**Laser welding robot: six-axis arm on its own floor pedestal, with a wobble welding head**

**Who and why**
We sell welding cells from a catalogue to sheet-metal shops that make sinks, cabinets and frames. They want steady seams without a skilled welder at every table.

**Work and performance**
- 25 kg at the tool flange, its centre up to 100 mm out from the flange and 100 mm off its axis
- Reach of 1,853 mm from the turning axis to the wrist centre; our guarding is drawn for it
- Work lies 0.7 to 1.0 m above the floor
- Turns at least 150° each way, to serve two tables
- Base, shoulder and elbow: at least 180°/s
- Returns to a taught point within 0.05 mm, approached from the same side
- Holds its load when power is cut

**Size and surroundings**
- Footprint within 1.1 x 1.1 m; wrist no wider than 170 mm
- At most 550 kg in all, to suit small lifting gear
- Halls up to 45 °C, with spatter and grinding dust
- Arm sealed to IP67, with its motors and wiring inside

**Must fit**
- 2 kW fibre laser with QBH plug
- Tool flange to ISO 9409-1-50-4-M6
- Our controller: six servo amplifiers, one cable, rectangular plug size 24B
- Concrete floor with M16 anchors

**Service**
- Any motor changed on site, with the arm still bolted to its pedestal
- The operator changes the head's protective window by hand

**Business**
- 200 a year
- Works cost under €22,000, without laser and controller
- We are machine builders with our own machine shop. Tooling for the whole product is limited to €100,000, and two fitters must finish four arms a week.

**Design reasoning**

**What 25 kg asks of each axis**

The load's centre can lie 224 mm from the wrist centre (200 mm out, 100 mm aside). With the arm stretched level it hangs 2.0 m from the shoulder: 25 × 9.81 × 2.0 = 491 N m. I estimate upper arm, elbow, forearm and wrist at 57, 24, 17 and 5 kg, drives included, with centres 0.39, 0.98, 1.48 and 1.8 m out. They add 784 N m, so the shoulder (J2) needs about 1,275 N m just to hold. The elbow (J3) needs about 430 N m by the same sum. J4 and J5 need about 60 N m each, and J6 25 N m.

Accuracy is as hard. At 1.85 m, 0.05 mm is 27 µrad. A planetary gearbox with one arc minute of play would let the wrist shift by 0.54 mm whenever the load on a joint changes sides. The main axes therefore get cycloidal reducers; a limit on their own play has yet to be specified.

**Link lengths, and where the arm stands**

The guarding fixes the reach, and the links share it out: 75 mm from turning axis to shoulder, 905 mm of upper arm, then 120 mm up and 865 mm along to the wrist. 75 + 905 + √(865² + 120²) = 1,853 mm.

The shoulder is 650 mm above the arm's foot. On the floor it would lie 350 mm below the highest table, and the forearm would have to climb over the edge. A 455 mm pedestal lifts it to 1,105 mm. The pedestal is a 381 mm square steel tube between plates, with eight gussets, welded from cut stock without tooling.

**Shoulder and elbow: the drive inside the joint**

A servo mounted outside the shoulder would stick out 200 mm into the spatter. Instead, reducer and servo lie in a barrel at the end of the link, between two cheeks. The reducer drives the right cheek through a steel hub. On the left, a hollow stub shaft in a 140 x 175 mm ball bearing supports the barrel and lets the cables in.

The J2 ratio has little room. A 12 N m servo with about three quarters of its torque reaching the output needs at least 142:1; 180°/s from 5,000 rpm allows at most 167:1. I take 145:1, which gives 207°/s and about 1,300 N m. J3 uses a 5.5 N m servo at 105:1, rated 460 N m; at the same three quarters it would give 433 N m against 430, too close on estimated masses.

The bearing's load runs round its outer ring, so the ring must stay tight in the aluminium. In a 45 °C hall the barrel may reach 60 °C and open by 11 × 10⁻⁶ × 175 × 40 = 0.077 mm. The seat is bored 0.08 mm under size. That leaves 0.003 mm, less than the ring's own tolerance, so a tighter seat must be chosen to suit the bearing's clearance.

**Turning base: hollow, with a stop that moves**

The harness has to pass J1, so its reducer is hollow. The servo hangs beside the axis and drives it through a 28:100 spur pair, 131:1 in all. The reducer's bearings are rated for 3,920 N m of tilting, against about 1,370 N m at rest and 3,200 N m under J2's peak.

Fixed buffers either side of a stop tooth would eat the range, as each is 65° long. So the turret's tooth meets a slider, which lies between the two buffers in a trough. Contact comes at 170.5°, just past the ±170° range. The drive's peak of 2,450 N m puts 2,450 / 0.138 = 17.8 kN on the teeth.

**A slim wrist**

A J5 servo on its own axis would add about 100 mm to the wrist's width. Both wrist servos lie back in the forearm and drive toothed belts under the side covers; J6 continues through a cross shaft and mitre gears. The wrist is 147 mm wide. J4 has a hollow reducer and a spur pair, like J1. Rated torques are 85, 70 and 35 N m for J4 to J6.

**The head on its side**

The fibre enters the top of the head, just where an in-line flange would have to be. The head is therefore bolted on by its flank, with the beam 63 mm off the flange. Its blocks are milled from 6061, and lenses, wobble unit and QBH socket are bought. The window cell has a fluted rim. There are 12 mm free below it and its thread is 5 mm long, so it unscrews and leaves sideways over the nozzle holder.

**Castings that the tooling money allows**

The upper arm milled from solid would start as a 1,165 x 351 x 260 mm block of about 285 kg. Dies for links this size would use up the tooling budget. Sand casting needs fifteen patterns, about €6,600 each within the limit. Cores make the links hollow, with walls of 6 to 9 mm, and seats are machined afterwards.

The alloy is A356. Of the arm's roughly 210 kg, 81 kg are servos and reducers and about 100 kg castings; iron in the same walls would add some 165 kg and break the 550 kg limit. Strength is only partly shown: taken as a plain box 150 mm deep and 200 mm wide with 8 mm walls, the upper arm sees about 12 MPa under J2's whole 3,000 N m peak. Its bevels raise that somewhat, and fatigue at fork, threads and cast corners is still to be calculated.

The spur gears are case-hardened 16MnCr5; hubs and stub shafts are turned C45. To save cost, one belt cover serves both sides, J1 and J2 share a servo, J5 and J6 another, and both stub shafts use the same bearing.

**Cables and sealing**

The motors' power leads start at one socket behind the base, their encoder leads at a small board beside it. The harness rises through J1, enters shoulder and elbow through the stub shafts, and passes J4 in a tube. Beyond J4 the wrist's cables lie in a loose coil: 200° over 0.59 m is 339°/m, for cables rated at 360°/m. Covers lie on nitrile gaskets, shafts have lip seals, and bare metal joints get liquid sealant.

**Building and changing motors**

Base with turret, upper arm, elbow, forearm with wrist, and head are built as units, so the two fitters can work in parallel. The arm's units are then joined, the harness is drawn in, the covers are closed and the reducers greased; the head goes on last.

The J1 servo drops through the pedestal's top plate and leaves by a 260 x 200 mm window in the column. For J2 and J3 the arm is slung, the cables that run on through the joint are unplugged and drawn back, and drive hub and stub shaft are taken out. At J2 this frees the servo's draw bolt; seal and bearing come out to the left, and the servo after them. At J3 the cast lugs that held the barrel for machining bar that way, so elbow and forearm are lifted out of the fork, and reducer and servo slide out together to the right. The other three lie under covers.

**Check against the brief**

- Payload: to be tested. By calculation J2 needs 1,275 of its 1,300 N m and J3 430 of 433, which is thin, and the links' masses are estimates; the castings must be weighed. If they are heavier, J2 needs a larger drive and J3 a higher ratio.
- Reach: met, 1,853 mm.
- Work height: met. At 0.7 m, with the nozzle down, the wrist still reaches about 1,840 mm out.
- Turning range: met, ±170°.
- Speed: met, 205, 205 and 260°/s.
- Repeatability: to be tested. The J1 spur pair has up to 0.16 mm of play, or 0.11 mm at full reach, so approach from one side matters.
- Holding: met. The J2 brake holds 16 × 145 = 2,320 N m against 1,275, and J3 to J6 hold 735, 135, 120 and 52 against 430, 60, 60 and 25.
- Footprint: met, 980 mm square.
- Wrist: met, 147 mm. Over the motors behind it, the forearm is 181 mm wide.
- Mass: met, 465 kg.
- IP67 and 45 °C: to be tested. The head is only dust-tight. The torque that the enclosed servos keep in that heat must be worked out first.
- Interfaces: met, with a 2 kW QBH socket, a 24B socket and 18 mm holes for the M16 anchors. The tool flange needs an 82 mm rim to cover J6's seal, but a tool that centres on the standard's 63 mm outside would not go over that. Its front 6 mm are therefore turned down to 63 mm, at the cost of one more cut, and J6's zero mark lies on the 4 mm rim behind. Other tools centre in the 31.5 mm bore.
- Motor change: to be tested. The base stays bolted down for all six, but J2 and J3 need the arm slung and cables drawn back, and J3 also needs the elbow lifted out of its fork.
- Window: met, 12 mm free for a 5 mm thread.
- Works cost and tooling: not costed. Sand castings and shared parts serve both, but parts, patterns and fixtures need quotes before release.
- Four arms a week with two fitters: to be tested.

Weak spots remain. At full speed, load and reach the arm carries more than 1,300 J into a J1 buffer, and only the brake gives margin. A stop that holds the arm without the brake is missed: buffer, slider and teeth, as modelled, are not sized for the whole of that energy. Before release, the buffer's stroke and peak force at that energy must be worked out, then slider, teeth and their screws for that force, and a trial must show that the stop holds the arm without the brake. J3's peak puts an estimated 830 N m on J4's bearing, rated 686 N m; the controller must cap J3's peak, or J4 needs a larger bearing. The tightest encoder lead twists by an estimated 357°/m, too near its 360, so its free length must grow. Heavy places in the castings may hold small voids, so the first ones are X-rayed. The joints' ranges are those of the bare arm, and with the head on they would let it strike forearm and floor. Our controller must therefore be given the head's outline and stop any move that would bring it within 20 mm of either; this isn't set up yet, and is to be tried at low speed on the first arm.

design.py (build123d, millimetres) builds the pieces and their assembly, and ends with product, the parts list, where each made piece names the folder of its shop programs. Its other words: bodies: what moves as one, the first standing still; joins: how the copies of a body hold; joints: a tree, each at 0 in the pose drawn; couples: gears, screws, belts and cables; cables: drawn only; order: each copy with the way it comes from, and how far; show: about six seconds of the product at work; stands: false if it is held, hung or bolted down; mounted: what a wall, door or bench holds; yearly: how many are made in a year; spec: the ratings, loads, sizes and flows of such a product; drives: what moves each axis; tools: tool points with their payload; tolerances: datums, sizes and fits that matter, by piece. Part 1 of 6:

FILE: design.py
"""Robotic fibre laser welding arm: six enclosed axes, 25 kg, 1853 mm, on a welded pedestal, with a wobble welding head.

Each link has x forward, y to its left and z up, as it stands with the upper arm upright and the forearm level.
Each drive has z along its axis, from the motor toward the output, with z = 0 on the output face.
"""

import math
from bisect import bisect
from dataclasses import dataclass, replace
from functools import cache, cached_property
from itertools import accumulate

from build123d import *


# ---------------------------------------------------------------- sketches and features

WAYS = {"X": Vector(1, 0, 0), "Y": Vector(0, 1, 0), "Z": Vector(0, 0, 1)}
PITCH = {3: 0.5, 4: 0.7, 5: 0.8, 6: 1, 8: 1.25, 10: 1.5, 12: 1.75, 16: 2}
FINE_PITCH = {8: 1, 12: 1.5, 16: 1.5, 24: 1.5}  # plugs, fittings and optics
CLEARANCE = {3: 3.4, 4: 4.5, 5: 5.5, 6: 6.6, 8: 9, 10: 11, 12: 13.5, 16: 17.5}
COUNTERBORE = {3: 6.5, 4: 8, 5: 10, 6: 11, 8: 15, 10: 18}
CAP_HEAD = {3: 5.5, 4: 7, 5: 8.5, 6: 10, 8: 13, 10: 16, 12: 18, 16: 24}
BUTTON_HEAD = {3: (5.7, 1.65), 4: (7.6, 2.2), 5: (9.5, 2.75), 6: (10.5, 3.3)}
DRILL_POINT, JIG_POINT = 140, 118  # carbide drills, and those of the drill press
PILOT_PLAY = 0.04  # comes off every spigot
LARGEST_BORED = 100  # wider seats are milled round
MILLED_PLAY = 0.1  # more play in those: the part centres on its mate, or sets the gears' backlash, before its screws are tightened
RUNNING_PLAY = 0.06
DOWEL_FIT = 0.02  # a dowel's hole is reamed so much under where it stays, and over where it enters
RING_PRESS = 0.02  # under the outer rings of the small bearings
JOURNAL_PRESS = 0.01  # over their bores, and over those of the pulleys and mitre gears, m5
LIP_PRESS = 0.4  # a shaft seal's bore lies so much under its track
RING_CORD, RING_ROOM, RING_GROOVE = 2, 1.5, 2.5  # an O-ring in a face is squeezed by a quarter: cord, depth and width of its room
LEAD_IN = 0.5
DRAFT = math.tan(math.radians(1.2))


def polar(radius, degrees):
    return radius * math.cos(math.radians(degrees)), radius * math.sin(math.radians(degrees))


def circle_of(count, radius, first=0):
    return [polar(radius, first + 360 * k / count) for k in range(count)]


def corners_of(half_u, half_v, u=0, v=0):
    return [(u + a * half_u, v + b * half_v) for a, b in ((1, 1), (-1, 1), (-1, -1), (1, -1))]


def level(axis, at):
    """The sketch plane across an axis: (y, z) across X, (x, z) across Y, (x, y) across Z."""
    return {"X": Plane.YZ.offset(at), "Y": Plane.XZ.offset(-at), "Z": Plane.XY.offset(at)}[axis]


def disc(d, at=(0, 0)):
    return Face(Wire.make_circle(d / 2, Plane((*at, 0))))


def outline(points):
    """A closed sketch through corners (u, v), or (u, v, radius) where they are rounded."""
    ends = []
    for before, corner, after in zip([points[-1], *points], points, [*points[1:], points[0]]):
        here = Vector(*corner[:2])
        back, on = (Vector(*before[:2]) - here).normalized(), (Vector(*after[:2]) - here).normalized()
        radius, half = corner[2] if len(corner) > 2 else 0, math.radians(back.get_angle(on)) / 2
        run = radius / math.tan(half)
        ends.append((here + back * run, here + (back + on).normalized() * radius * (1 / math.sin(half) - 1), here + on * run) if radius else (here,))
    edges = []
    for corner, after in zip(ends, [*ends[1:], ends[0]]):
        if len(corner) == 3:
            edges.append(Edge.make_three_point_arc(*corner))
        if (after[0] - corner[-1]).length > 1e-6:
            edges.append(Edge.make_line(corner[-1], after[0]))
    return Face(Wire(edges))


def oblong(u0, u1, v0, v1, radius=0):
    return outline([(u0, v0, radius), (u1, v0, radius), (u1, v1, radius), (u0, v1, radius)])


def square(side, radius=0, at=(0, 0)):
    return oblong(at[0] - side / 2, at[0] + side / 2, at[1] - side / 2, at[1] + side / 2, radius)


def teardrop(first, second):
    """Two circles (u, v, radius) and their common tangents."""
    a, b = Vector(*first[:2]), Vector(*second[:2])
    along, lean = (b - a).normalized(), (first[2] - second[2]) / (b - a).length
    left, right = (along * lean + Vector(-along.Y, along.X) * side * math.sqrt(1 - lean**2) for side in (1, -1))
    return Face(Wire([
        Edge.make_three_point_arc(a + left * first[2], a - along * first[2], a + right * first[2]),
        Edge.make_line(a + right * first[2], b + right * second[2]),
        Edge.make_three_point_arc(b + right * second[2], b + along * second[2], b + left * second[2]),
        Edge.make_line(b + left * second[2], a + left * first[2])]))


def slot(a, b, width):
    return teardrop((*a, width / 2), (*b, width / 2))


def dowel_slot(at, toward, d):
    """The second seat of a pair: a short slot along the line to the first, so that their distance may stray."""
    step = (Vector(toward) - Vector(at)).normalized()
    return slot(*(tuple(Vector(at) + step * side)[:2] for side in (1, -1)), d + DOWEL_FIT)


def arc_slot(radius, first, last, width):
    middle, half = (first + last) / 2, width / 2
    rim = lambda r: Edge.make_three_point_arc(polar(r, first), polar(r, middle), polar(r, last))
    end = lambda a, out: Edge.make_three_point_arc(polar(radius - half, a), Vector(polar(radius, a)) + Vector(polar(half, a + out)),
                                                   polar(radius + half, a))
    return Face(Wire([rim(radius - half), end(last, 90), rim(radius + half), end(first, -90)]))


def sector(radius, first, last, width, corner=0):
    """A part of a ring, with radial ends."""
    inner, outer = (Edge.make_three_point_arc(*(polar(r, a) for a in (first, (first + last) / 2, last)))
                    for r in (radius - width / 2, radius + width / 2))
    face = Face(Wire([outer, Edge.make_line(outer @ 1, inner @ 1), inner, Edge.make_line(inner @ 0, outer @ 0)]))
    return face.fillet_2d(corner, face.vertices()) if corner else face


def flatted(d, flat):
    """A shaft's section with a flat that lies `flat` under its surface."""
    x = d / 2 - flat
    y = math.sqrt(d * d / 4 - x * x)
    return Face(Wire([Edge.make_three_point_arc((x, y), (-d / 2, 0), (x, -y)), Edge.make_line((x, -y), (x, y))]))


def prism(axis, start, end, sketch):
    return Solid.extrude(level(axis, start) * sketch, WAYS[axis] * (end - start))


def pad(axis, start, end, *sketches, mode=Mode.ADD):
    extrude([level(axis, start) * s for s in sketches], amount=abs(end - start), dir=WAYS[axis] * math.copysign(1, end - start), mode=mode)


def pocket(axis, start, end, *sketches):
    pad(axis, start, end, *sketches, mode=Mode.SUBTRACT)


def drafted(axis, *sections):
    """A solid with straight sides through sketches (place along the axis, sketch)."""
    return Solid.make_loft([level(axis, at) * sketch.outer_wire() for at, sketch in sections], ruled=True)


def chamfered(profile):
    """A turned profile of corners (diameter, z), or (diameter, z, chamfer), as plain corners."""
    out = []
    for before, corner, after in zip([profile[-1], *profile], profile, [*profile[1:], profile[0]]):
        for other in (before, after) if len(corner) > 2 else (None,):
            share = corner[2] / math.hypot((other[0] - corner[0]) / 2, other[1] - corner[1]) if other else 0
            out.append(tuple(round(corner[k] + ((other or corner)[k] - corner[k]) * share, 4) for k in (0, 1)))
    return out


def half_section(profile):
    return Plane.XZ * outline([(d / 2, z) for d, z in chamfered(profile)])


def turned(profile, mode=Mode.ADD):
    revolve(half_section(profile), Axis.Z, mode=mode)


def about(axis, profile, at=(0, 0)):
    """The solid of a turned profile about X, Y or Z through the point `at` of the sketch plane."""
    return Plane(level(axis, 0).from_local_coords(at), z_dir=WAYS[axis]) * Solid.revolve(half_section(profile), 360, Axis.Z)


def tube(outside, inside, start, end):
    return [(inside, start), (outside, start), (outside, end), (inside, end)]


def eased(rows, count):
    """Rows at even steps, on curves that pass through the given ones and never overshoot them."""
    steps = [math.hypot(b[0] - a[0], max(abs(v - u) for u, v in zip(a[1:5], b[1:5]))) for a, b in zip(rows, rows[1:])]
    rates = [[(v - u) / h for u, v in zip(a, b)] for a, b, h in zip(rows, rows[1:], steps)]
    slopes = [rates[0], *([2 * p * q / (p + q) if p * q > 0 else 0 for p, q in zip(a, b)] for a, b in zip(rates, rates[1:])), rates[-1]]
    out = []
    for i in range(count):
        s, k = i * sum(steps) / (count - 1), 0
        while k < len(steps) - 1 and s > steps[k]:
            s, k = s - steps[k], k + 1
        t, h = s / steps[k], steps[k]
        out.append([(1 + 2 * t) * (1 - t) ** 2 * a + t * (1 - t) ** 2 * h * p + t * t * (3 - 2 * t) * b + t * t * (t - 1) * h * q
                    for a, b, p, q in zip(rows[k], rows[k + 1], slopes[k], slopes[k + 1])])
    return out


def oval(u0, u1, half, fullness):
    """A section from u0 to u1, reaching `half` to each side of the parting v = 0. Fullness 2 is an ellipse, 4 nearly square."""
    middle, reach, edges = (u0 + u1) / 2, (u1 - u0) / 2, []
    lean = min(1.5 * DRAFT * half, 0.6 * reach)
    turns = [k * math.pi / 200 for k in range(201)]
    rise = [abs(math.sin(t)) ** (2 / fullness) if 0 < k < 200 else 0 for k, t in enumerate(turns)]
    for side in (1, -1):
        fine = [Vector(middle + (reach - lean * r) * math.copysign(abs(math.cos(t)) ** (2 / fullness), math.cos(t)), side * half * r)
                for t, r in zip(turns, rise)]
        run = [0, *accumulate((b - a).length for a, b in zip(fine, fine[1:]))]
        spots = [(bisect(run, s := run[-1] * k / 12) - 1, s) for k in range(1, 12)]
        points = [fine[0], *(fine[i] + (fine[i + 1] - fine[i]) * ((s - run[i]) / (run[i + 1] - run[i])) for i, s in spots), fine[-1]]
        ways = [Vector(-lean, way * side * half).normalized() * (run[-1] / 12) for way in (1, -1)]
        edges.append(Edge.make_spline(points, ways, parameters=list(range(13)), scale=False))
    return Wire(edges)


def blended(points):
    """A closed outline through corners (u, v), or (u, v, run) where a blend begins `run` before the corner."""
    ends = []
    for before, corner, after in zip([points[-1], *points], points, [*points[1:], points[0]]):
        here = Vector(*corner[:2])
        toward = lambda other: here + (Vector(*other[:2]) - here).normalized() * corner[2]
        ends.append((toward(before), here, toward(after)) if len(corner) > 2 else (here,))
    edges = []
    for corner, after in zip(ends, [*ends[1:], ends[0]]):
        edges += [*([Edge.make_bezier(*corner)] if len(corner) == 3 else []), Edge.make_line(corner[-1], after[0])]
    return Wire(edges)


def octagon(u0, u1, v0, v1, bevels, run):
    """An eight-sided section with blended corners; its faces at u0 and u1 fall away from the parting v = 0 for draft.
    Bevels (along u, along v) go round from the corner at u1, v1."""
    (a, high_1), (b, high_0), (c, low_0), (d, low_1) = ((u, edge - math.copysign(v, edge)) for (u, v), edge in zip(bevels, (v1, v1, v0, v0)))
    return blended([(u1, 0), (u1 - DRAFT * high_1, high_1, run), (u1 - a, v1, run), (u0 + b, v1, run), (u0 + DRAFT * high_0, high_0, run),
                    (u0, 0), (u0 - DRAFT * low_0, low_0, run), (u0 + c, v0, run), (u1 - d, v0, run), (u1 + DRAFT * low_1, low_1, run)])


def collar_waist(foot, head):
    (r0, y0), (r1, y1) = foot, head
    return r0 + 0.64 * (r1 - r0), y0 + 0.36 * (y1 - y0)


def collar(centre, foot, head):
    """A hollow blend about Y from (radius, y) at its foot up to (radius, y) at its head."""
    y0, y1 = foot[1], head[1]
    section = Face(Wire([Edge.make_three_point_arc(foot, collar_waist(foot, head), head),
                         *(Edge.make_line(a, b) for a, b in ((head, (0, y1)), ((0, y1), (0, y0)), ((0, y0), foot)))]))
    return Pos(centre[0], 0, centre[1]) * Solid.revolve(section, 360, Axis.Y)


def across_x(x):
    """The plane of a section of the elbow or forearm: u is z, v is y."""
    return Plane((x, 0, 0), x_dir=(0, 0, 1), z_dir=(-1, 0, 0))


def spots(side, at, places):
    """The way out of a face ("+Z", "-Y") and points on it."""
    return WAYS[side[1]] * int(side[0] + "1"), tuple(level(side[1], at).from_local_coords(tuple(p[:2])) for p in places)


@dataclass(frozen=True)
class Pattern:
    way: Vector
    points: tuple

    def moved(self, place):
        turn = Location((0, 0, 0), place.orientation)
        return replace(self, way=(turn * Pos(self.way)).position, points=tuple((place * Pos(p)).position for p in self.points))

    def lowered(self, by):
        return tuple(p - self.way * by for p in self.points)

    def places(self):
        return [Plane(p, z_dir=self.way).location for p in self.points]


@dataclass(frozen=True)
class Holes(Pattern):
    """Like holes under their points: "drilled", "reamed" or "tapped". `sink` is the depth of a counterbore above them, and `passage`
    the depth to which the tap drill runs on."""
    d: float
    depth: float
    kind: str = "drilled"
    through: bool = False
    sink: float = 0
    sink_d: float = 0
    fine: bool = False
    passage: float = 0
    point: float = DRILL_POINT

    def jigged(self):
        """As the drill press leaves them: its reamer runs down to the drill's point."""
        return replace(self, passage=self.depth, point=JIG_POINT)

    @property
    def pitch(self):
        return FINE_PITCH[self.d] if self.fine else PITCH.get(self.d, 0)

    @property
    def drill_d(self):
        return {"drilled": self.d, "reamed": round(self.d) - (0.2 if self.d < 13 else 0.5), "tapped": round(self.d - self.pitch + 0.01, 1)}[self.kind]

    @property
    def drill_depth(self):
        return self.passage or self.depth + {"drilled": 0, "reamed": 1, "tapped": math.ceil(1.6 * self.pitch)}[self.kind]

    def profile(self):
        top = [(0, self.sink + 0.5), (self.sink_d, self.sink + 0.5), (self.sink_d, 0), (self.d, 0)] if self.sink else [(0, 0.01), (self.d, 0.01)]
        if self.through:
            return [*top, (self.d, -self.depth - 0.01), (0, -self.depth - 0.01)]
        point = self.drill_depth + self.drill_d / 2 / math.tan(math.radians(self.point / 2))
        core = [(self.drill_d, -z) for z in sorted({self.depth, self.drill_depth})] if self.kind != "drilled" else []
        return [*top, (self.d, -self.depth), *core, (0, -point)]

    def threads(self):
        return [{"male": False, "d": self.d, "pitch": self.pitch, "from": tuple(a), "to": tuple(b)}
                for a, b in zip(self.points, self.lowered(self.depth))]


@dataclass(frozen=True)
class Screws(Pattern):
    """Like screws with their heads seated at the points; `grip` is what they clamp."""
    size: int
    length: float
    grip: float
    standard: str = "ISO4762"

    def clear(self, sink=0, depth=None):
        return Holes(self.way, self.points, CLEARANCE[self.size], depth or self.grip, through=True, sink=sink, sink_d=COUNTERBORE.get(self.size, 0))

    def tapped(self, through=0):
        depth = through or math.ceil(self.length - self.grip + 1.6 * PITCH[self.size])
        return Holes(self.way, self.lowered(self.grip), self.size, depth, "tapped", bool(through))

    def shallow(self, point=DRILL_POINT):
        """Their holes in a thin wall that has to stay shut: tapped and drilled no deeper than they need."""
        run_out = round(1.6 * PITCH[self.size], 1)
        depth = round(self.length - self.grip + run_out, 1)
        return replace(self.tapped(), depth=depth, passage=depth + run_out, point=point)


def holes(*patterns):
    """Cuts patterns of holes or bores."""
    drills = [Solid.revolve(half_section(pattern.profile()), 360, Axis.Z) for pattern in patterns]
    add([place * drill for drill, pattern in zip(drills, patterns) for place in pattern.places()], mode=Mode.SUBTRACT)


def dowel_holes(side, at, places, dowel, pressed=True, depth=None):
    """Reamed under for a dowel (diameter, length) that stays, half of it deep, or over for one that enters."""
    d, length = dowel
    return Holes(*spots(side, at, places), d + DOWEL_FIT * (-1 if pressed else 1), depth or length / 2 + 0.5 * (not pressed), "reamed")


def grease_port(way, *points, passage):
    """Takes a plug, and is drilled on into a gear room."""
    return Holes(Vector(way), tuple(map(Vector, points)), GREASE_PLUG[0], GREASE_PLUG[1] + 2, "tapped", fine=True, passage=passage)


def wrist_outlet(way, point, passage):
    return Holes(Vector(way), (Vector(point),), WRIST_PLUG[0], WRIST_PLUG[1] + 2, "tapped", passage=passage, point=JIG_POINT)


def zero_mark(way, point):
    """One of two dimples that stand side by side when their axis is at zero."""
    return Holes(Vector(way), (Vector(point) + Vector(way) * MARK_OVER,), ZERO_MARK[0], ZERO_MARK[1] + MARK_OVER).jigged()


def tooling_lugs(lugs):
    """A casting is screwed to its fixture by these: each from y to y, and from its hole to its root."""
    return [prism("Y", start, end, slot(hole, root, TOOLING_LUG[0])) for start, end, hole, root in lugs]


def tooling_holes(lugs):
    return [Holes(*spots("+Y" if start > end else "-Y", start, [hole]), TOOLING_LUG[2], abs(end - start), through=True)
            for start, end, hole, _ in lugs]


def radial(axis, radius, degrees, along, centre=(0, 0)):
    """The way out of a round face about an axis, and a point on it."""
    return (level(axis, 0).from_local_coords(polar(1, degrees)),
            level(axis, along).from_local_coords(tuple(Vector(centre) + Vector(polar(radius, degrees)))[:2]))


def seat_for(spigot):
    """The seat of a bought unit's spigot."""
    return spigot + MILLED_PLAY * (spigot > LARGEST_BORED)


@dataclass(frozen=True)
class Bore(Pattern):
    """A stepped bore under its point: (diameter, depth) from the mouth inward. The steps whose diameters are in `fits` carry a lead-in."""
    steps: tuple
    fits: tuple = ()

    def profile(self, above=0.01):
        out, top = [(0, above)], above
        for d, depth in self.steps:
            mouth = min(top, 0)
            out += [(d + 2 * LEAD_IN, top), *([(d + 2 * LEAD_IN, 0)] if top > 0 else []), (d, mouth - LEAD_IN)] if d in self.fits else [(d, top)]
            out.append((d, top := -depth))
        return [*out, (0, top)]


def involute_teeth(module, count, backlash):
    """The outline of a spur gear with 20 degree teeth, one of them on +x; each flank is the arc through root, pitch point and tip."""
    pitch, angle = module * count / 2, math.radians(20)
    base, root, tip = pitch * math.cos(angle), pitch - 1.25 * module, pitch + module
    half_at_base = (math.pi * module - 2 * backlash) / 4 / pitch + math.tan(angle) - angle
    half = lambda r: math.degrees(half_at_base - (math.tan(a := math.acos(min(base / r, 1))) - a))
    edges = []
    for k in range(count):
        middle = 360 * k / count
        rising, falling = ([polar(r, middle + side * half(r)) for r in (root, pitch, tip)] for side in (-1, 1))
        edges += [Edge.make_three_point_arc(*rising), Edge.make_line(rising[-1], falling[-1]), Edge.make_three_point_arc(*falling[::-1]),
                  Edge.make_line(falling[0], polar(root, middle + 360 / count - half(root)))]
    return Face(Wire(edges))


# ---------------------------------------------------------------- axes and pose

PEDESTAL_HEIGHT = 455
SHOULDER_AHEAD, SHOULDER_HEIGHT = 75, 650
UPPER_ARM = 905
ELBOW_OFFSET = 120
FOREARM = 865
FLANGE = 100
# Those of the bare arm: with the head on, the controller has to keep it off the forearm and the floor
RANGES = {"J1": (-170, 170), "J2": (-100, 140), "J3": (-83, 220), "J4": (-200, 200), "J5": (-145, 145), "J6": (-270, 270)}
POSE = {"J1": 0, "J2": 20, "J3": -27, "J4": 0, "J5": 90, "J6": 0}
PAYLOAD = 25
ZERO_MARK = (3, 1)  # diameter, depth
MARK_OVER = 1  # it begins so far above its face
ZERO_MARK_BEARING = 45  # at shoulder and elbow, on the right

# Every reducer lies between a grease inlet and an outlet, which also vents it. Where a port lies deep, a hose leads to a bulkhead in a cover.
GREASE_PLUG = (8, 8)  # DIN 906: thread, length
WRIST_PLUG = (6, 6)  # in the outlets of J5 and J6: thread, length
GREASE_STUD = (6, 5)  # thread and length on each hose fitting
GREASE_FITTING = (10, 12)  # body, height
GREASE_WAY, OUTLET_WAY = 5, 4

# ---------------------------------------------------------------- pedestal

FLOOR_SIDE = 980
FLOOR_THICK = 19.05
FLOOR_CORNER = 20
ANCHOR_HALF = 445
ANCHOR_HOLE = 18
COLUMN_SIDE, COLUMN_WALL, COLUMN_RADIUS = 381, 9.525, 20
TOP_SIDE = 400
TOP_STOCK, TOP_THICK = 25.4, 25  # ground flat after welding
TOP_CORNER = 6
PLATE_CHAMFER = 1  # on the open edges of floor plate and top plate
# The bottom plate and the J1 servo come out downward through the top plate, and through this window in the column's back
COLUMN_WINDOW = (-130, 130, 130, 330, 30)  # y from, to, z from, to, corner
COLUMN_HEIGHT = PEDESTAL_HEIGHT - FLOOR_THICK - TOP_THICK
GUSSET_THICK = 9.53
GUSSET_HALF = 165
GUSSET_FOOT = 252
GUSSET_TOE = 45
GUSSET_HEAD = 55
GUSSET_HEIGHT = 408
GUSSET_WINDOW = (35, 75, 204, 284, 5)  # out from the column, from and to; height, from and to; corner
ANCHORS = [p for p in ((a * ANCHOR_HALF, b * ANCHOR_HALF) for a in (-1, 0, 1) for b in (-1, 0, 1)) if p != (0, 0)]

# ---------------------------------------------------------------- servos


@dataclass(frozen=True)
class Servo:
    name: str
    frame: float
    corners: float  # the flange's diameter across them
    flange: float
    pilot: tuple  # diameter, height
    bolt_radius: float
    bolt: int
    lengths: tuple  # stator, brake, encoder
    diameters: tuple  # rotor, brake, encoder
    shaft: tuple  # diameter, shoulder, end, thread in the end
    key: float  # its width; 0 for a flat
    grams: tuple  # stator, rotor, brake, encoder
    seal: tuple = ()  # outside and width of the oil seal in its nose, where that faces a gear room

    @property
    def journal(self):
        return self.shaft[0] + 6

    @property
    def ring(self):
        """The O-ring between the end of its pilot and the floor of the seat: bore, cord."""
        return self.pilot[0] - 2 * RING_CORD, RING_CORD

    @property
    def seat_depth(self):
        return self.pilot[1] + RING_ROOM

    @property
    def bolts(self):
        return circle_of(4, self.bolt_radius, 45)

    @property
    def sockets(self):
        """Power and signal socket: x of the mouth, z, diameter."""
        stator, brake, encoder = self.lengths
        return (self.diameters[1] / 2 + self.frame / 14, -stator - brake / 2, brake * 0.6), (self.diameters[2] / 2 + 8, -stator - brake - encoder / 2,
                                                                                             12)


LARGE_SERVO = Servo("AC servo motor 2.7 kW 12 N m 5000 rpm 200 V, with 24 V brake 16 N m and absolute encoder",
                    130, 165, 12, (110, 4), 72.5, 8, (130, 42, 28), (74, 112, 84), (22, 20, 37.5, 6), 6, (6200, 2900, 1700, 300), (47, 7))
ELBOW_SERVO = Servo("AC servo motor 1.4 kW 5.5 N m 5000 rpm 200 V, with 24 V brake 7 N m and absolute encoder",
                    100, 130, 10, (95, 3), 57.5, 6, (104, 32, 26), (56, 86, 68), (16, 15, 32.5, 5), 5, (3100, 1300, 850, 250), (35, 7))
ROLL_SERVO = Servo("AC servo motor 0.55 kW 1.6 N m 5000 rpm 200 V, with 24 V brake 2 N m and absolute encoder",
                   60, 81, 7, (50, 3), 35, 5, (88, 26, 20), (34, 54, 46), (12, 17, 28.5, 4), 4, (1000, 420, 330, 100), (30, 7))
WRIST_SERVO = Servo("flat AC servo motor 0.4 kW 1.27 N m 6000 rpm 200 V, with 24 V brake 1.5 N m and absolute encoder",
                    80, 106, 10, (70, 3), 45, 5, (58, 24, 18), (44, 60, 54), (10, 7, 17.7, 4), 0, (1050, 400, 330, 100))
KEY_HEIGHT = 0.4  # of the key's width, above the shaft
KEYWAY_ROOM = 0.3
SHAFT_FLAT = 1

# ---------------------------------------------------------------- reducers and what they bolt to


@dataclass(frozen=True)
class Reducer:
    name: str
    ratio: float
    flange: tuple  # diameter, back, front
    spigot: tuple  # diameter, back
    nose: tuple  # diameter, front
    carrier: tuple  # diameter in front, diameter behind, bore
    grams: tuple  # case, carrier, input
    seal: tuple = ()  # outside and width of the shaft seal in its nose

    @property
    def seat(self):
        return seat_for(self.spigot[0])


J1_REDUCER = Reducer("hollow cycloidal reducer size 120, 36.75:1, 1176 N m, with angular-contact main bearings 3920 N m",
                     36.75, (250, -44, -22), (199, -72), (205, -8), (170, 160, 84), (7700, 12000, 1300), (190, 8))
J2_REDUCER = Reducer("cycloidal reducer size 125, 145:1, 1300 N m, with angular-contact main bearings 3430 N m",
                     145, (224, -43, -21), (184, -74), (182, -6), (160, 150, 38), (4900, 8700, 300))
J3_REDUCER = Reducer("cycloidal reducer size 50, 105:1, 490 N m, with angular-contact main bearings 1760 N m",
                     105, (176, -36, -18), (142, -62), (140, -5), (122, 114, 30), (2500, 4300, 170))
J4_REDUCER = Reducer("hollow cycloidal reducer size 10, 27:1, 98 N m, with angular-contact main bearings 686 N m",
                     27, (138, -30, -16), (112, -54), (112, -4), (90, 86, 50), (1600, 1750, 500), (105, 6))
J5_REDUCER = Reducer("high-torque hat strain wave reducer size 25, 80:1, 82 N m, 178 N m peak, with cross-roller bearing",
                     80, (100, -25, -9), (60, -33), (90, -1), (72, 72, 44), (540, 570, 200))
J6_REDUCER = Reducer("compact cycloidal reducer size 70, 35:1, 50 N m, with cross-roller bearing 140 N m", 35, (88, -28, -3), (60, -31), (68, -1),
                     (58, 56, 30), (520, 400, 160), (65, 4))
DRIVE_DOWEL = (8, 16)  # diameter, length: it clocks a link on its carrier or hub
CARRIER_DOWEL_PROUD = 5  # at J2 and J3 it is in the carrier when the barrel goes in between the cheeks

J1_AT = Pos(0, 0, 334) * Rot(0, 0, 180)  # in the base
J2_AT = Plane((0, -171, 0), x_dir=(0, 0, 1), z_dir=(0, -1, 0)).location  # about the shoulder's centre
J3_AT = Plane((0, -120, 0), x_dir=(-1, 0, 0), z_dir=(0, -1, 0)).location  # about the elbow's centre
J4_AT = Plane((209, 0, 0), x_dir=(0, 1, 0), z_dir=(1, 0, 0)).location  # on the forearm's axis
J5_AT = Plane((0, -20, 0), x_dir=(1, 0, 0), z_dir=(0, 1, 0)).location  # about the wrist's centre
J6_AT = Plane((90, 0, 0), x_dir=(0, 0, 1), z_dir=(1, 0, 0)).location
BASE_IN_TURRET = Pos(-SHOULDER_AHEAD, 0, -SHOULDER_HEIGHT)
ARM_TOP = Pos(0, 0, UPPER_ARM)
ROLL_LINE = Pos(0, 0, ELBOW_OFFSET)
WRIST_CENTRE = Pos(FOREARM, 0, 0)


@dataclass(frozen=True)
class Guide:
    """Grips the harness ahead of a hollow joint: a split bush in a plate, on two posts behind the gear case."""
    bush: tuple  # bore, seat
    rim: float
    post: tuple  # thread, across flats, length
    post_spot: tuple  # the other one lies opposite
    screw_length: float

    @property
    def post_spots(self):
        return [self.post_spot, tuple(-v for v in self.post_spot)]

    @property
    def screws(self):
        return Screws(*spots("+Z", GUIDE_THICK, self.post_spots), self.post[0], self.screw_length, GUIDE_THICK)


GUIDE_THICK = 6.35
POST_STUD = 8


@dataclass(frozen=True)
class SpurStage:
    """A servo beside a hollow reducer's axis: pinion, centre wheel, gear case and cable tube."""
    reducer: Reducer
    servo: Servo
    teeth: tuple
    bearing: float  # of the motor about the axis
    motor_face: float
    wheel: tuple  # back, front, bore
    floor: float  # of the wheel's room
    pad_top: float
    lobe: tuple  # diameter and top of the pinion's room
    tube: tuple  # outside, inside, front end
    seal: tuple  # outside, width
    washer: tuple  # diameter, thickness
    case_screws: Screws
    carrier_screws: Screws
    wheel_screws: Screws
    cover_screws: Screws
    motor_screw_length: float
    tube_press: float
    guide: Guide
    inlet_spot: tuple  # for grease, in the gear case's floor
    outlet: tuple  # radius and bearing of the way that leads it back from behind the output seal, through the walls of reducer and gear case
    head_room: tuple = ()  # in a thick floor, for the wheel's screws: diameter, floor

    @property
    def grease_holes(self):
        inlet = Holes(*spots("-Z", self.motor_face, [self.inlet_spot]), GREASE_STUD[0], self.floor - self.motor_face, "tapped", True)
        return [inlet, Holes(*spots("-Z", self.motor_face, [polar(*self.outlet)]), GREASE_STUD[0], GREASE_STUD[1] + 3, "tapped",
                             passage=self.outlet_way.depth)]

    @property
    def outlet_way(self):
        """The half of it that is drilled from the reducer's side of the gear case."""
        back = self.reducer.spigot[1]
        return Holes(*spots("+Z", back, [polar(*self.outlet)]), GREASE_WAY, (back - self.motor_face) / 2 + 1)

    @property
    def guide_at(self):
        """The guide plate's face on its posts; z points away from the gear case."""
        return Pos(0, 0, self.motor_face - self.guide.post[2]) * Rot(180, 0, 0)

    @property
    def post_holes(self):
        return Screws(*spots("+Z", -self.guide.post[2], self.guide.post_spots), self.guide.post[0], POST_STUD, 0).tapped().moved(self.guide_at)

    @property
    def motor_spot(self):
        return polar(GEAR_MODULE * sum(self.teeth) / 2, self.bearing)

    @property
    def motor_screws(self):
        places = [(self.motor_spot[0] + u, self.motor_spot[1] + v) for u, v in self.servo.bolts]
        return Screws(*spots("-Z", self.motor_face - self.servo.flange, places), self.servo.bolt, self.motor_screw_length, self.servo.flange)

    @property
    def pinion_screw(self):
        _, _, end, thread = self.servo.shaft
        return Screws(*spots("+Z", end + 0.5 + self.washer[1], [(0, 0)]), thread, 2.5 * thread + (thread > 4), 0.5 + self.washer[1], "ISO7380")


GEAR_MODULE = 1.5
BACKLASH = 0.08
WHEEL_RECESS = 2
CASE_RECESS = 4
CASE_RIM = 6
J1_STAGE = SpurStage(J1_REDUCER, LARGE_SERVO, (28, 100), 0, -124, (-103, -87, 62), -104.5, -99, (52, -78), (56, 50, 16), (72, 7), (28, 2.5),
                     Screws(*spots("+Z", -22, circle_of(12, 114, 15)), 10, 40, 22),
                     Screws(*spots("-Z", -72, circle_of(12, 64)), 12, 100, 72),
                     Screws(*spots("-Z", -103, circle_of(6, 36.5)), 5, 25, 14),
                     Screws(*spots("-Z", -124, [polar(91, a) for a in (58, 105, 155, 205, 255, 302)]), 8, 65, 52), 25,
                     0.09, Guide((38, 46), 58, (6, 10, 10), (0, 91), 12), polar(62, -135), (91, 130), (88, -110))
J1_DOWEL_AT = polar(72, 15)
J4_STAGE = SpurStage(J4_REDUCER, ROLL_SERVO, (20, 50), -20, -114, (-96, -86, 32), -101, -97, (36, -79.5), (30, 25, 16), (42, 6), (16, 1.2),
                     Screws(*spots("+Z", -16, circle_of(8, 62, 22.5)), 6, 25, 14),
                     Screws(*spots("-Z", -54, circle_of(6, 34.5)), 8, 80, 58),
                     Screws(*spots("-Z", -96, circle_of(4, 20.5, 45)), 4, 16, 8),
                     Screws(*spots("-Z", -114, [polar(49.5, a) for a in (50, 125, 200, 270)]), 5, 70, 60), 14,
                     0.07, Guide((19, 25), 35, (5, 8, 60), polar(49.5, -75), 12), polar(34, 235), (49.5, 160))


@dataclass(frozen=True)
class BarrelDrive:
    """A servo behind a reducer in a barrel, with the hub that ties the carrier to the fork."""
    reducer: Reducer
    servo: Servo
    motor_face: float
    hub: tuple  # spigot, flange, seat, top
    hub_floor: float
    hub_pilot: float
    case_screws: Screws
    carrier_screws: Screws
    hub_screws: Screws
    flange_screws: Screws
    motor_screw_length: float
    draw_bolt: tuple  # seat, length
    dowels: tuple  # where one stands in the carrier, and one in the cheek
    outlet_spots: tuple = ()  # for grease, in hub and carrier; its inlet is in the hub's middle

    @property
    def grease_holes(self):
        return [Holes(*spots("+Z", self.hub_floor, places), GREASE_STUD[0], self.hub_floor + under, "tapped", True)
                for places, under in (([(0, 0)], HUB_PILOT_HEIGHT), (self.outlet_spots, 0)) if places]

    @property
    def carrier_dowel(self):
        return dowel_holes("+Z", 0, self.dowels[:1], DRIVE_DOWEL, depth=DRIVE_DOWEL[1] - CARRIER_DOWEL_PROUD)

    @property
    def cheek_dowel(self):
        return dowel_holes("+Z", self.hub[2], self.dowels[1:], DRIVE_DOWEL)

    @property
    def motor_screws(self):
        return Screws(*spots("-Z", self.motor_face - self.servo.flange, self.servo.bolts), self.servo.bolt, self.motor_screw_length,
                      self.servo.flange)

    @property
    def input_screw(self):
        seat, length = self.draw_bolt
        return Screws(*spots("+Z", seat, [(0, 0)]), self.servo.shaft[3], length, seat - self.motor_face - self.servo.shaft[2])


HUB_PILOT_HEIGHT, HUB_WALL, FLANGE_SPIGOT = 4, 8, 3
FLANGE_LEDGE = 5  # in a motor flange, under the O-ring
HUB_RELIEF = 2  # its face stands so far clear of the output seal
OUTPUT_SEAL_OVER = 6  # the seal is so much wider than the reducer, and sits on a shoulder
J2_DRIVE = BarrelDrive(J2_REDUCER, LARGE_SERVO, -96, (166, 214, 31, 41), 12, 80,
                       Screws(*spots("+Z", -21, circle_of(12, 102, 15)), 10, 40, 22),
                       Screws(*spots("+Z", 12, circle_of(12, 62)), 10, 30, 12),
                       Screws(*spots("+Z", 41, circle_of(12, 96, 15)), 10, 25, 10),
                       Screws(*spots("-Z", -84, circle_of(6, 84)), 6, 20, 10), 25, (-20, 50), (polar(62, 15), (96, 0)), (polar(47, 15),))
J3_DRIVE = BarrelDrive(J3_REDUCER, ELBOW_SERVO, -79, (126, 170, 28, 36), 10, 60,
                       Screws(*spots("+Z", -18, circle_of(10, 79, 18)), 8, 35, 18),
                       Screws(*spots("+Z", 10, circle_of(9, 45)), 8, 25, 10),
                       Screws(*spots("+Z", 36, circle_of(10, 75, 18)), 8, 20, 8),
                       Screws(*spots("-Z", -70, circle_of(6, 64)), 5, 16, 8), 20, (-16, 40), (polar(45, 20), (75, 0)))

# The cable side of shoulder and elbow: hollow stub shaft, floating 6828 bearing, lip seal, stop dog and buffers
STUB_BORE = 128
BEARING_BORE = 140
STUB_JOURNAL = BEARING_BORE - 0.03  # g6: the inner ring floats
STUB_SPIGOT = 142
STUB_FLANGE = 180
STUB_FLANGE_THICK = 7
CHEEK_RING = 25
CHEEK_RING_D = 232
RING_STOCK = 3
JOINT_GAP = 4  # between a barrel and the cheeks' raw cast faces
BEARING_D = 175
BEARING_WIDTH = 18
BEARING_SHOULDER = 168
SEAL_WIDTH = 8
END_RING = 36
BEARING_SEAT = BEARING_D - 0.08  # the load runs round the outer ring, and the barrel grows when warm
STUB_LENGTH = CHEEK_RING + JOINT_GAP + SEAL_WIDTH + BEARING_WIDTH + 2
STUB_SCREWS = Screws(*spots("+Z", STUB_FLANGE_THICK, circle_of(6, 81)), 6, 20, STUB_FLANGE_THICK)
# The shoulder's stub shaft is also the hatch of the J2 servo: its seal, its bearing and then the servo pass through the cheek
HATCH_SEAT = (178, 14)  # diameter, depth
HATCH_WAY = 176
HATCH_FLANGE = 206
HATCH_RING = (173, 3)  # bore, cord
HATCH_GROOVE = (173.2, -9, -5)  # diameter, from, to
HATCH_SCREWS = Screws(*spots("+Z", STUB_FLANGE_THICK, [polar(97, a) for a in range(-45, 226, 54)]), 6, 20, STUB_FLANGE_THICK)
EARTH_LUG = (12, 1.5)  # diameter, thickness with its toothed washer
TURRET_EARTH_SCREW = Screws(*spots("+Z", STUB_FLANGE_THICK + EARTH_LUG[1], [polar(79, 30)]), 6, 8, EARTH_LUG[1])
# A steel dog is bolted through the left cheek, and its tooth runs in a slot in the barrel's end, between two long buffers
STOP_RADIUS = 104
DOG_WIDTH = 18
DOG_TOOTH = 7  # degrees to each side
DOG_FLANGE = (20, 14)  # degrees to each side, thickness
DOG_LAP = 4  # of the flange all round the window, over an O-ring
DOG_PLAY = 0.1  # in the cheek's window
DOG_SCREWS = Screws(*spots("+Z", DOG_FLANGE[1], [polar(STOP_RADIUS, side * DOG_FLANGE[0]) for side in (1, -1)]), 8, 30, DOG_FLANGE[1])
DOG_BOSS = (112, 28, 44)  # radius, degrees to each side, width
SHOULDER_DOG, ELBOW_DOG = 90, 110  # bearings, from +x toward +z
STOP_SLOT = (19.5, 25, 6)  # width, depth, corner
DOG_LENGTH = CHEEK_RING + JOINT_GAP + STOP_SLOT[1] - 1
STOP_MARGIN = 0.25  # degrees from the end of the range to the buffer
BUFFER_WIDTH = 20
SHOULDER_BUFFER, ELBOW_BUFFER = 45, 13  # degrees long
# At J1 a steel block under the turret meets a slider, which lies between two long buffers in a trough round the reducer, outside its grease room
J1_STOP_RADIUS = 138
J1_STOP_FOOT = (22, 22, 16)  # width, half span, thickness
J1_STOP_TOOTH = (4.75, 18.5, 1.5)  # of both: degrees to each side, height, root radius
J1_STOP_BOSS = 43  # thickness of the casting there
J1_STOP_SINK = 9
J1_STOP_SCREWS = Screws(*spots("+Z", -J1_STOP_SINK, [(J1_STOP_RADIUS, side * J1_STOP_FOOT[1]) for side in (1, -1)]), 8, 25,
                        J1_STOP_FOOT[2] - J1_STOP_SINK)
J1_TROUGH = (80, 21, 7.5)  # degrees to each side, depth, corner
J1_TROUGH_WALL = 151  # radius
J1_SLIDER = (15, 25.4)  # degrees to each side, width
J1_GROOVE = (154, 5, 73, 25)  # in the trough's wall, it holds slider and buffers down: radius, height, degrees to each side, diameter of its run-outs
J1_TONGUE = (153.5, 4.7)  # of each of them: radius, height
J1_BUFFER_WIDTH = 26.5  # squeezed in between the reducer's flange and the trough's wall
J1_BUFFER_PRELOAD = 0.2  # degrees

# ---------------------------------------------------------------- covers

GASKET, GASKET_GAP = 1, 0.8  # nitrile sheet, squeezed by a fifth
CAST_STOCK = 2.5
TOOLING_LUG = (18, 9, 5.5)  # width, thickness, hole
BOSS_SEAT, BOSS_WALL, BOSS_RIB = 4, 3.5, 6  # under a cover's screw, so thin that they freeze with the casting's wall
FEED_RIB = 24  # width: it ties a stop seat or a clamp's boss to the ring beside it, which feeds it in the mould
LARGE_COVER_SCREW = (6, 20, 9, 19.05, 27)  # size, length, grip, width of its notch and of the lug round it
REAR_COVER_SCREW = (5, 16, 7, 14.287, 21)
SMALL_COVER_SCREW = (4, 12, 4.8, 14.287, 21)


@dataclass(frozen=True)
class Seam:
    """Where a cover is screwed on, along z from the seat: each screw lies in a notch that opens in its direction."""
    at: Location
    notches: tuple  # u, v, direction
    size: int
    length: float
    grip: float
    notch: float
    boss: float

    @property
    def screws(self):
        return Screws(*spots("+Z", self.grip, self.notches), self.size, self.length, self.grip)

    @property
    def tapped(self):
        return self.screws.tapped().moved(self.at)

    def notch_ends(self):
        return [((u, v), tuple(Vector(u, v) + Vector(polar(1.5 * self.notch, way)))[:2]) for u, v, way in self.notches]


def side_seam(y, notches, *sizes, z=0):
    """A seam on the left (y > 0) or right of a link; notches as (x, z, direction)."""
    flip = -1 if y > 0 else 1
    return Seam(Plane((0, y, z), x_dir=(1, 0, 0), z_dir=(0, -flip, 0)).location, tuple((u, flip * v, flip * way) for u, v, way in notches), *sizes)


def on_rim(radius, *angles):
    return [(*polar(radius, a), a) for a in angles]


# ---------------------------------------------------------------- base

FOOT_HALF = 171.5
FOOT_THICK = 28
FOOT_REAR = -211.5
FOOT_REAR_HALF = 140
BASE_TOP = 329
BASE_WALL = 8
BASE_FLOOR = 22
BASE_CEILING = 268
BASE_WELL = 303
BASE_FRONT = 168
BASE_FRONT_HALF = 98
BASE_SIDE = 196
BASE_CORNER_RADIUS = 40
BASE_SIDE_RADIUS = 185
BASE_NOTCH, BASE_NOTCH_LEVEL, BASE_NOTCH_BEARING = 165, 300, 38
J1_SEAL_SPIGOT = (310, 3)  # diameter, height
J1_FACE_SEAL = (317, 308, 5.5)  # outside, bore, free height: it keeps dirt out, is stretched on, and the turret bends its lip down by a tenth
BOX_HALF = 134
BOX_TOP = 292
BOX_FACE = -206
BOX_WALL = 14
BOX_WINDOW = (-108, 108, 52, 262, 20)  # y from, to, z from, to, corner
BOTTOM_OPENING = (-166, 122, -110, 110, 40)  # x from, to, y from, to, corner
BOTTOM_LAP = 14
BOTTOM_RECESS = 8
PLATE_THICK = 3.04
BASE_BOLT_SPOTS = corners_of(150, 150)
BASE_BOLT_SEAT = (32, 2)  # diameter, depth
BASE_WASHER = (30, 17, 3)  # outside, bore, thickness
BASE_BOLT_GRIP = FOOT_THICK - BASE_BOLT_SEAT[1] + BASE_WASHER[2]
BASE_BOLTS = Screws(*spots("+Z", BASE_BOLT_GRIP, BASE_BOLT_SPOTS), 16, 50, BASE_BOLT_GRIP)
BASE_DOWEL, BASE_DOWEL_PROUD = (12, 28), 12  # diameter, length
BASE_DOWEL_SPOTS = [(60, 150), (60, -150)]
BASE_SKIRT = (12, 14)  # width and height of the blend between foot and body
BOX_PAD_SPOTS, BOX_PAD = [(-181, 88), (-181, 112)], (22, 3)  # width, height
BOX_TOP_HOLES = Holes(*spots("+Z", BOX_TOP + BOX_PAD[1], BOX_PAD_SPOTS), 6, 10, "tapped")
WELL_PORT_LEVEL = 317  # of the plug in the rear wall, through which a borescope finds a leaking seal or a damaged stop
BOTTOM_SCREWS = Screws(*spots("-Z", BOTTOM_RECESS - GASKET_GAP - PLATE_THICK,
                              [(x, s * y) for x, y in ((-173, 50), (-80, 117), (50, 117), (129, 50)) for s in (1, -1)]),
                       5, 10, PLATE_THICK + GASKET_GAP, "ISO7380")
PANEL_THICK = 9.53  # its screw holes are blind
PANEL_INSIDE = BOX_FACE - GASKET_GAP
PANEL_FACE = PANEL_INSIDE - PANEL_THICK
PANEL = (-124, 124, 36, 280, 10)  # y from, to, z from, to, corner
PANEL_SCREWS = Screws(*spots("-X", PANEL_FACE, [(s * y, z) for y, z in ((72, 44), (116, 80), (116, 234), (60, 271)) for s in (1, -1)]), 5, 16,
                      PANEL_THICK + GASKET_GAP, "ISO7380")
SOCKET_AT = (40, 78)  # y, z
SOCKET_CUTOUT = (54, 17.5)  # half width, half height; cut-out, flange and holes are those of size 24B
SOCKET_FLANGE = (70, 21.5, 4)  # half width, half height, thickness
SOCKET_HOOD = (59, 21.5, 27)  # half width, half height, length
SOCKET_SCREWS = Screws(*spots("-X", PANEL_FACE - SOCKET_FLANGE[2], corners_of(65, 16, *SOCKET_AT)), 4, 8, SOCKET_FLANGE[2])
BATTERY_AT = (0, 215)  # y, z
BATTERY_BOX = (35, 31, 16)  # half width, half height, depth
BATTERY_FLANGE = (46, 36, 3)  # half width, half height, thickness
BATTERY_LID = 9
BATTERY_SCREWS = Screws(*spots("-X", PANEL_FACE - BATTERY_FLANGE[2] - BATTERY_LID, corners_of(41, 31, *BATTERY_AT)), 4, 16,
                        BATTERY_FLANGE[2] + BATTERY_LID)
CELL = (14.5, 50.5)  # IEC R6: diameter, length
CELL_STEP = 16
CELL_CONTACT = (3.5, 6, 0.3)  # height, width, thickness
BOARD_AT = (-66, 122)  # y, z
BOARD_SIZE = (76, 100)
BOARD_THICK = 1.6
BOARD_HOLES = (33, 45)  # from the middle
STANDOFF = (3, 5.5, 8)  # thread, across flats, length
STANDOFF_STUD = 5
BOARD_UNDER = PANEL_INSIDE + STANDOFF[2]
BOARD_SCREWS = Screws(*spots("+X", BOARD_UNDER + BOARD_THICK, corners_of(*BOARD_HOLES, *BOARD_AT)), 3, 6, BOARD_THICK)
COUPLING = (12, 16)  # thread, body
AIR_INLET_STUD = 12
AIR_INLET_AT = (84, 160)  # y, z
J1_GREASE_AT = [(84, 215), (-84, 215)]  # inlet and outlet: y, z
EARTH_AT = (40, 160)  # y, z
BONDED_SEAL = (10, 1)  # diameter, thickness
EARTH_SCREW = Screws(*spots("-X", PANEL_FACE - BONDED_SEAL[1], [EARTH_AT]), 6, 20, BONDED_SEAL[1] + PANEL_THICK)
EARTH_NUT = (10, 5.2)  # across flats, height

# ---------------------------------------------------------------- turret, about the shoulder's centre

TURRET_BOTTOM = -319
TURRET_WALL = 9
TURRET_GAP = 177
TURRET_SEAM = 228
TURRET_FACE = 290
TURRET_RADIUS = 133
TURRET_FACE_RADIUS = 58
TURRET_FRONT = -8
TURRET_BACK = 155
TURRET_BROW = 240
TURRET_CHIN = [(150, 400), (170, 335), (195, 280), (228, 228), (300, 149)]  # y, radius about J2
# z, rear, front, half width, fullness
TURRET_BOWL = [(-319, -235, 85, 160, 2), (-290, -241, 91, 190, 2.1), (-255, -245, 101, 228, 2.4), (-215, -245, 118, 262, 2.7),
               (-170, -245, 142, 302, 2.9), (-100, -250, 180, 354, 3.2), (-20, -258, 215, 400, 3.4), (60, -264, 240, 430, 3.4),
               (150, -266, 260, 450, 3.4)]
TURRET_FLOOR = -215
TURRET_FLOOR_HALF = 122
TURRET_HAUNCH = -142
TURRET_RAMP = ((0, -215), (110, -280))  # x and z of its two ends
# The sole carries the arm's whole tilting moment: it thickens from the bowl's wall toward the carrier. Radius about J1, z and blend
TURRET_PAD_TOP = -283
TURRET_SOLE = [(34, -295, 0), (50, TURRET_PAD_TOP, 8), (88, TURRET_PAD_TOP, 60), (142, -299, 30), (185, -286, 0)]
TURRET_DOME = (130, 5)  # diameter, height
TURRET_LUG = (-266, -225, 22, -250)  # rear, root, half width, top
TURRET_EAR = (-112, 112, 222)  # x and z of its corner, y
LIFT_PAD_Y = 221

LIFT_PAD_Z = -285
LIFT_PAD_HALF = 60.5
LIFT_PAD_HEIGHT = 32
LIFT_HOLES = [Holes(*spots(side + "Y", int(side + "1") * LIFT_PAD_Y, [(-SHOULDER_AHEAD + s * LIFT_PAD_HALF, LIFT_PAD_Z) for s in (1, -1)]), 12, 18,
                    "tapped") for side in "+-"]
COVER_WALL = 5
LEFT_SHOULDER = side_seam(TURRET_SEAM,
                          [*on_rim(119, 0, 60, 120), (-133, -4, 155), (-176, -130, 215), (-50, -213, 257), (52, -200, 290), (104, -114, -8)],
                          *LARGE_COVER_SCREW)
RIGHT_SHOULDER = side_seam(-TURRET_SEAM, [*on_rim(119, 55, 120), (-156, -53, 155), (-110, -189, 240), (52, -200, 290), (112, -57, -8)],
                           *LARGE_COVER_SCREW)
PLUG_THREAD = 12  # of the grease bulkheads
PLUG_LENGTH = 12
PLUG_HEAD = (17, 3)  # diameter, height
PLUG_SINK = 5
PLUG_BOSS = 32
SHOULDER_PLUGS = Holes(*spots("+Z", TURRET_FACE - TURRET_SEAM - PLUG_SINK, [(0, -120), (-85, -118)]), PLUG_THREAD, PLUG_LENGTH, "tapped", True,
                       PLUG_SINK, 22, fine=True)
STOP_PAD_LENGTH = 56
STOP_PAD_HOLES = 15
SHOULDER_PAD = (136, -226, -196)  # seat for an optional stop: height, y from, to
ELBOW_PAD = (129, -171, -149)  # the same at the elbow
PAD_KEYWAY = (5, 20, 3, -224, 32)  # in each seat at the shoulder: width, length of its floor, depth, y, diameter of its run-outs
TURRET_CLAMP = (-10, 212, -142)
ARM_CLAMP = (0, 155, UPPER_ARM - 146)
CLAMP_BLOCK = (70, 26, 48)  # length, width, height
CLAMP_BORE = 38
CLAMP_SCREWS = Screws(*spots("+Z", 48, [(-27, 0), (27, 0)]), 6, 60, 48)

# ---------------------------------------------------------------- upper arm, about the shoulder's centre

ARM_WALL = 8
BARREL_HALF = TURRET_GAP - JOINT_GAP
ARM_BARREL = [(226, 0), (226, 80), (260, 104), (257, BARREL_HALF)]  # diameter, y
# z, rear, front, right, left, left rear bevel
ARM_SHAFT = [(-58, -88, 88, -100, 100, 30), (0, -119, 117, -106, 108, 44), (60, -127, 104, -108, 112, 60), (140, -124, 84, -106, 112, 70),
             (250, -116, 66, -102, 108, 66), (400, -112, 57, -99, 105, 58),
             (520, -112, 57, -102, 110, 52), (610, -108, 62, -114, 126, 44), (690, -96, 70, -136, 150, 36), (790, -98, 84, -146, 160, 32)]
ARM_BEVELS = ((19, 24), 32, (15, 18))  # in front; depth of the left rear one; right rear
ARM_CORNER = 5.5
# Centre, foot, head, outline, side. The first takes J2's torque and is solid
ARM_COLLARS = [((0, 0), (172, 96), (126, 140), [(-104, 20), (88, 20), (52, 190), (-100, 190)], -1),
               ((0, 0), (172, 100), (126, 144), [(-52, 20), (88, 20), (52, 190), (-44, 190)], 1),
               ((-12, 702), (140, 94), (85, 152), [(-90, 540), (34, 540), (42, 690), (-78, 690)], -1),
               ((-12, 702), (156, 100), (85, 166), [(-56, 520), (34, 520), (42, 690), (-58, 690)], 1)]
FORK_HALF = 126
FORK_LEFT = 178
FORK_RIGHT = -BARREL_HALF
FORK_RIGHT_FACE = -212
FORK_HEAD = 128  # radius at the elbow
FORK_TAIL = (-12, -203, 90)  # x, z and radius of the lower end
FORK_THROAT, FORK_THROAT_HALF, FORK_HAUNCH = 692, 82, 750
FORK_SCOOP = (226, 44, 108, 54)  # the elbow's room when it folds backward: depth, half widths, height of the bevel
FORK_SCOOP_ANGLE = 41
# The forearm's room when it folds forward, however it is rolled: z, floor, half widths
FORK_TROUGH = [(380, 58, 14, 34), (425, 47, 24, 70), (535, 38, 40, 96), (730, 38, 66, 104)]
LEFT_ELBOW = side_seam(FORK_LEFT, [*on_rim(114.5, 27, 76, 143), (96, -88, -14), (-103, -97, 188), (55, -240, -30), (-79, -240, 210)],
                       *LARGE_COVER_SCREW, z=UPPER_ARM)
RIGHT_ELBOW = side_seam(FORK_RIGHT, [*on_rim(115.5, -30, 52, 128), (-107.5, -69, 188), (61, -230, -22), (-81, -238, 210)], *LARGE_COVER_SCREW,
                        z=UPPER_ARM)
ELBOW_COVER_RELIEF = (112, 30, 8)  # beside each stop seat: radius, half length, floor
LEFT_ELBOW_CROWN = [(0, 0), (14, 0.6), (28, 9), (36, 22), (39, 29)]  # height, how far the outline has drawn in
RIGHT_ELBOW_CROWN = [(0, 0), (14, 0.6), (30, 9), (37, 17), (39, 23)]
ELBOW_PLUGS = Holes(*spots("+Z", FORK_RIGHT - FORK_RIGHT_FACE - PLUG_SINK, [(40, 60)]), PLUG_THREAD, PLUG_LENGTH, "tapped", True, PLUG_SINK, 22,
                    fine=True)
ARM_LUGS = [(124, 124 - TOOLING_LUG[1], polar(76, a), polar(118, a)) for a in (0, -90, 180)]  # in the barrel, beside the servo's flats
ARM_PAD_Y = -129
ARM_PAD_SPOTS = [(-66, 166), (-30, 166)]  # x, z
ARM_PAD_HOLES = Holes(*spots("-Y", ARM_PAD_Y, ARM_PAD_SPOTS), 8, 10, "tapped")

# ---------------------------------------------------------------- elbow housing, about the elbow's centre

ELBOW_WALL = 7
ELBOW_HALF = FORK_HALF - JOINT_GAP
ELBOW_BARREL = 250
# x, bottom, top, half width, fullness
ELBOW_ROWS = [(-130, 46, 82, 70, 3.2), (-126, 26, 104, 90, 3.2), (-115, -4, 134, 102, 3.2), (-92, -36, 166, 106, 3.2), (-55, -60, 190, 107, 3.2),
              (-5, -66, 200, 107, 3.2),
              (50, -62, 202, 105, 3.1), (95, -42, 201, 99, 2.8), (125, -6, 199, 90, 2.5), (150, 26, 197, 81, 2.2), (170, 46, 194, 74, 2)]
ELBOW_LUGS = [(79, 79 - ELBOW_WALL, polar(62, a), polar(114, a)) for a in (-25, -68, -112, -155)]  # inside the barrel
NECK_D = 153
NECK_FROM = 159
NECK_FACE = 179
NECK_RING = 20
NECK_REBATE = (144, 3)  # diameter and depth, for the face seal
J4_FACE_SEAL = (149, NECK_REBATE[0] - 2 * LIP_PRESS, 5.5)  # outside, bore, free height: stretched on; the root ring bends its lip down by a tenth
REAR_TILT, REAR_DISTANCE = 50, 128
REAR_SEAM = Seam((Rot(0, -REAR_TILT, 0) * Pos(0, 0, REAR_DISTANCE)),
                 ((132, 52, 35), (132, -52, -35), (60, 95, 90), (60, -95, -90), (-24, 52, 170), (-24, -52, 190)), *REAR_COVER_SCREW)
REAR_COVER_WALL = 4.5
REAR_PLUGS = Holes(*spots("+Z", 32, [(8, -10), (8, -38)]), PLUG_THREAD, PLUG_LENGTH, "tapped", True, 12, 22, fine=True)
J3_OUTLET = (200, -108.5)  # for grease: bearing, y
ELBOW_TOP_PAD = (30, 96, 34)  # x from, to, half width
ELBOW_TOP = 203
ELBOW_TOP_HOLES = Holes(*spots("+Z", ELBOW_TOP + 0.5, corners_of(22.5, 25, 63, 0)), 6, 8, "tapped")
ELBOW_SIDE_PAD = (108, 160, 24, 88)  # x from, to, half height, y
ELBOW_SIDE_BOSS = (84, 118, 24, 102)  # x, z, radius, y
OUTLET = [(0, 96, 162, -10, 70), (-86, 98, 160, -8, 54), (-110, 104, 157, 16, 30)]  # y, x from, to, z from, to
OUTLET_HOLES = Holes(*spots("+X", 158, [(-76, 22), (-48, 16)]), COUPLING[0], 9, "tapped", True, 4, 19, fine=True)
OUTLET_STUD = 8

# ---------------------------------------------------------------- forearm, along its axis from the elbow

FOREARM_WALL = 6
FOREARM_FROM = 213
ROOT_WALL_TO = 235
ROOT_PILOT = 48
ROOT_FROM = 181  # the root is a turned ring, as the forearm is too long to stand under the spindle
ROOT_D = 151
ROOT_FLARE = (155, 200)  # diameter, x where it begins
ROOT_BORE = 141
ROOT_FACE = 207
ROOT_HUB = (ROOT_PILOT - PILOT_PLAY, 227)  # diameter, x of its end
ROOT_DOWEL_AT = (0, 56)  # y, z
# x, half height, right, left, bevel along z and y
FOREARM_ROWS = [(FOREARM_FROM, 78.5, -80, 80, 45, 45), (238, 80, -88, 92, 47, 42), (272, 80, -88, 93, 48, 38), (356, 60.5, -88, 93, 29, 28),
                (503, 60.5, -88, 93, 29, 28)]
FOREARM_CORNER = 4
FOREARM_HALF = 60.5
COVER_FROM = 503
WIRING_FROM = 338
RIGHT_SIDE = -57
CHEEK_INSIDE = 47
LEFT_SIDE = 62
SLOT_RIGHT = -45
SLOT_FROM = 750
SLOT_CHAMFER = 1  # at the least, on the two long edges behind the wrist
RIGHT_WALL_INSIDE = -32
LEFT_WALL_INSIDE = 37
RIGHT_PLATE_SEAT = -42
BELT_WAY = 48
BELT_WAY_DEPTH = 4
J5_MOTOR_X = 675
J6_MOTOR_X = 575
MOTOR_WINDOW = (45, 42, 8)  # half length, half height, corner
J5_TAIL_WINDOW = (641, 728, -42, 42, 24)  # x from, to, z from, to, corner
J6_TAIL_WINDOW = (514, 609, -42, 42, 24)
MOTOR_PLATE = (58, 41, 4, 6)  # half length, half width, thickness, corner
PLATE_EARS = (52, 28)  # the screws, from the middle
TENSION = 4  # travel in the slots
PLATE_POCKET = (61, 43, 7)  # half length, half height, corner
PLATE_SCREWS = Screws(*spots("+Z", MOTOR_PLATE[2], corners_of(*PLATE_EARS)), 4, 12, MOTOR_PLATE[2])
WRIST_MOTOR_SCREWS = Screws(*spots("+Z", MOTOR_PLATE[2], WRIST_SERVO.bolts), 5, 12, MOTOR_PLATE[2], "ISO7380")
J5_MOTOR_AT = Plane((J5_MOTOR_X, RIGHT_PLATE_SEAT, 0), x_dir=(1, 0, 0), z_dir=(0, -1, 0)).location
J6_MOTOR_AT = Plane((J6_MOTOR_X, CHEEK_INSIDE, 0), x_dir=(-1, 0, 0), z_dir=(0, 1, 0)).location
WIRING_WINDOW = (356, 484, -42, 42, 12)  # x from, to, z from, to, corner
GUIDE_FOOT = (495, 6)  # the bracket that grips the harness past J4: x where its foot ends, thickness
GUIDE_ARM = (463, 20)  # x, half width
GUIDE_SCREWS = Screws(*spots("-Y", RIGHT_SIDE - GUIDE_FOOT[1], [(GUIDE_FOOT[0] - 5.5, side * 12) for side in (1, -1)]), 4, 12, GUIDE_FOOT[1])
WIRING_BOX = (364, 486, 47, 51)  # x from, to, half height, height
BELT_NOTCHES = [*((x, s * 52, s * 90) for x in (513, 616, 724, 830) for s in (1, -1)), *((FOREARM + u, v, a) for u, v, a in on_rim(52, 35, -35))]
RIGHT_BELT, LEFT_BELT = (side_seam(y, BELT_NOTCHES, *SMALL_COVER_SCREW) for y in (RIGHT_SIDE, LEFT_SIDE))
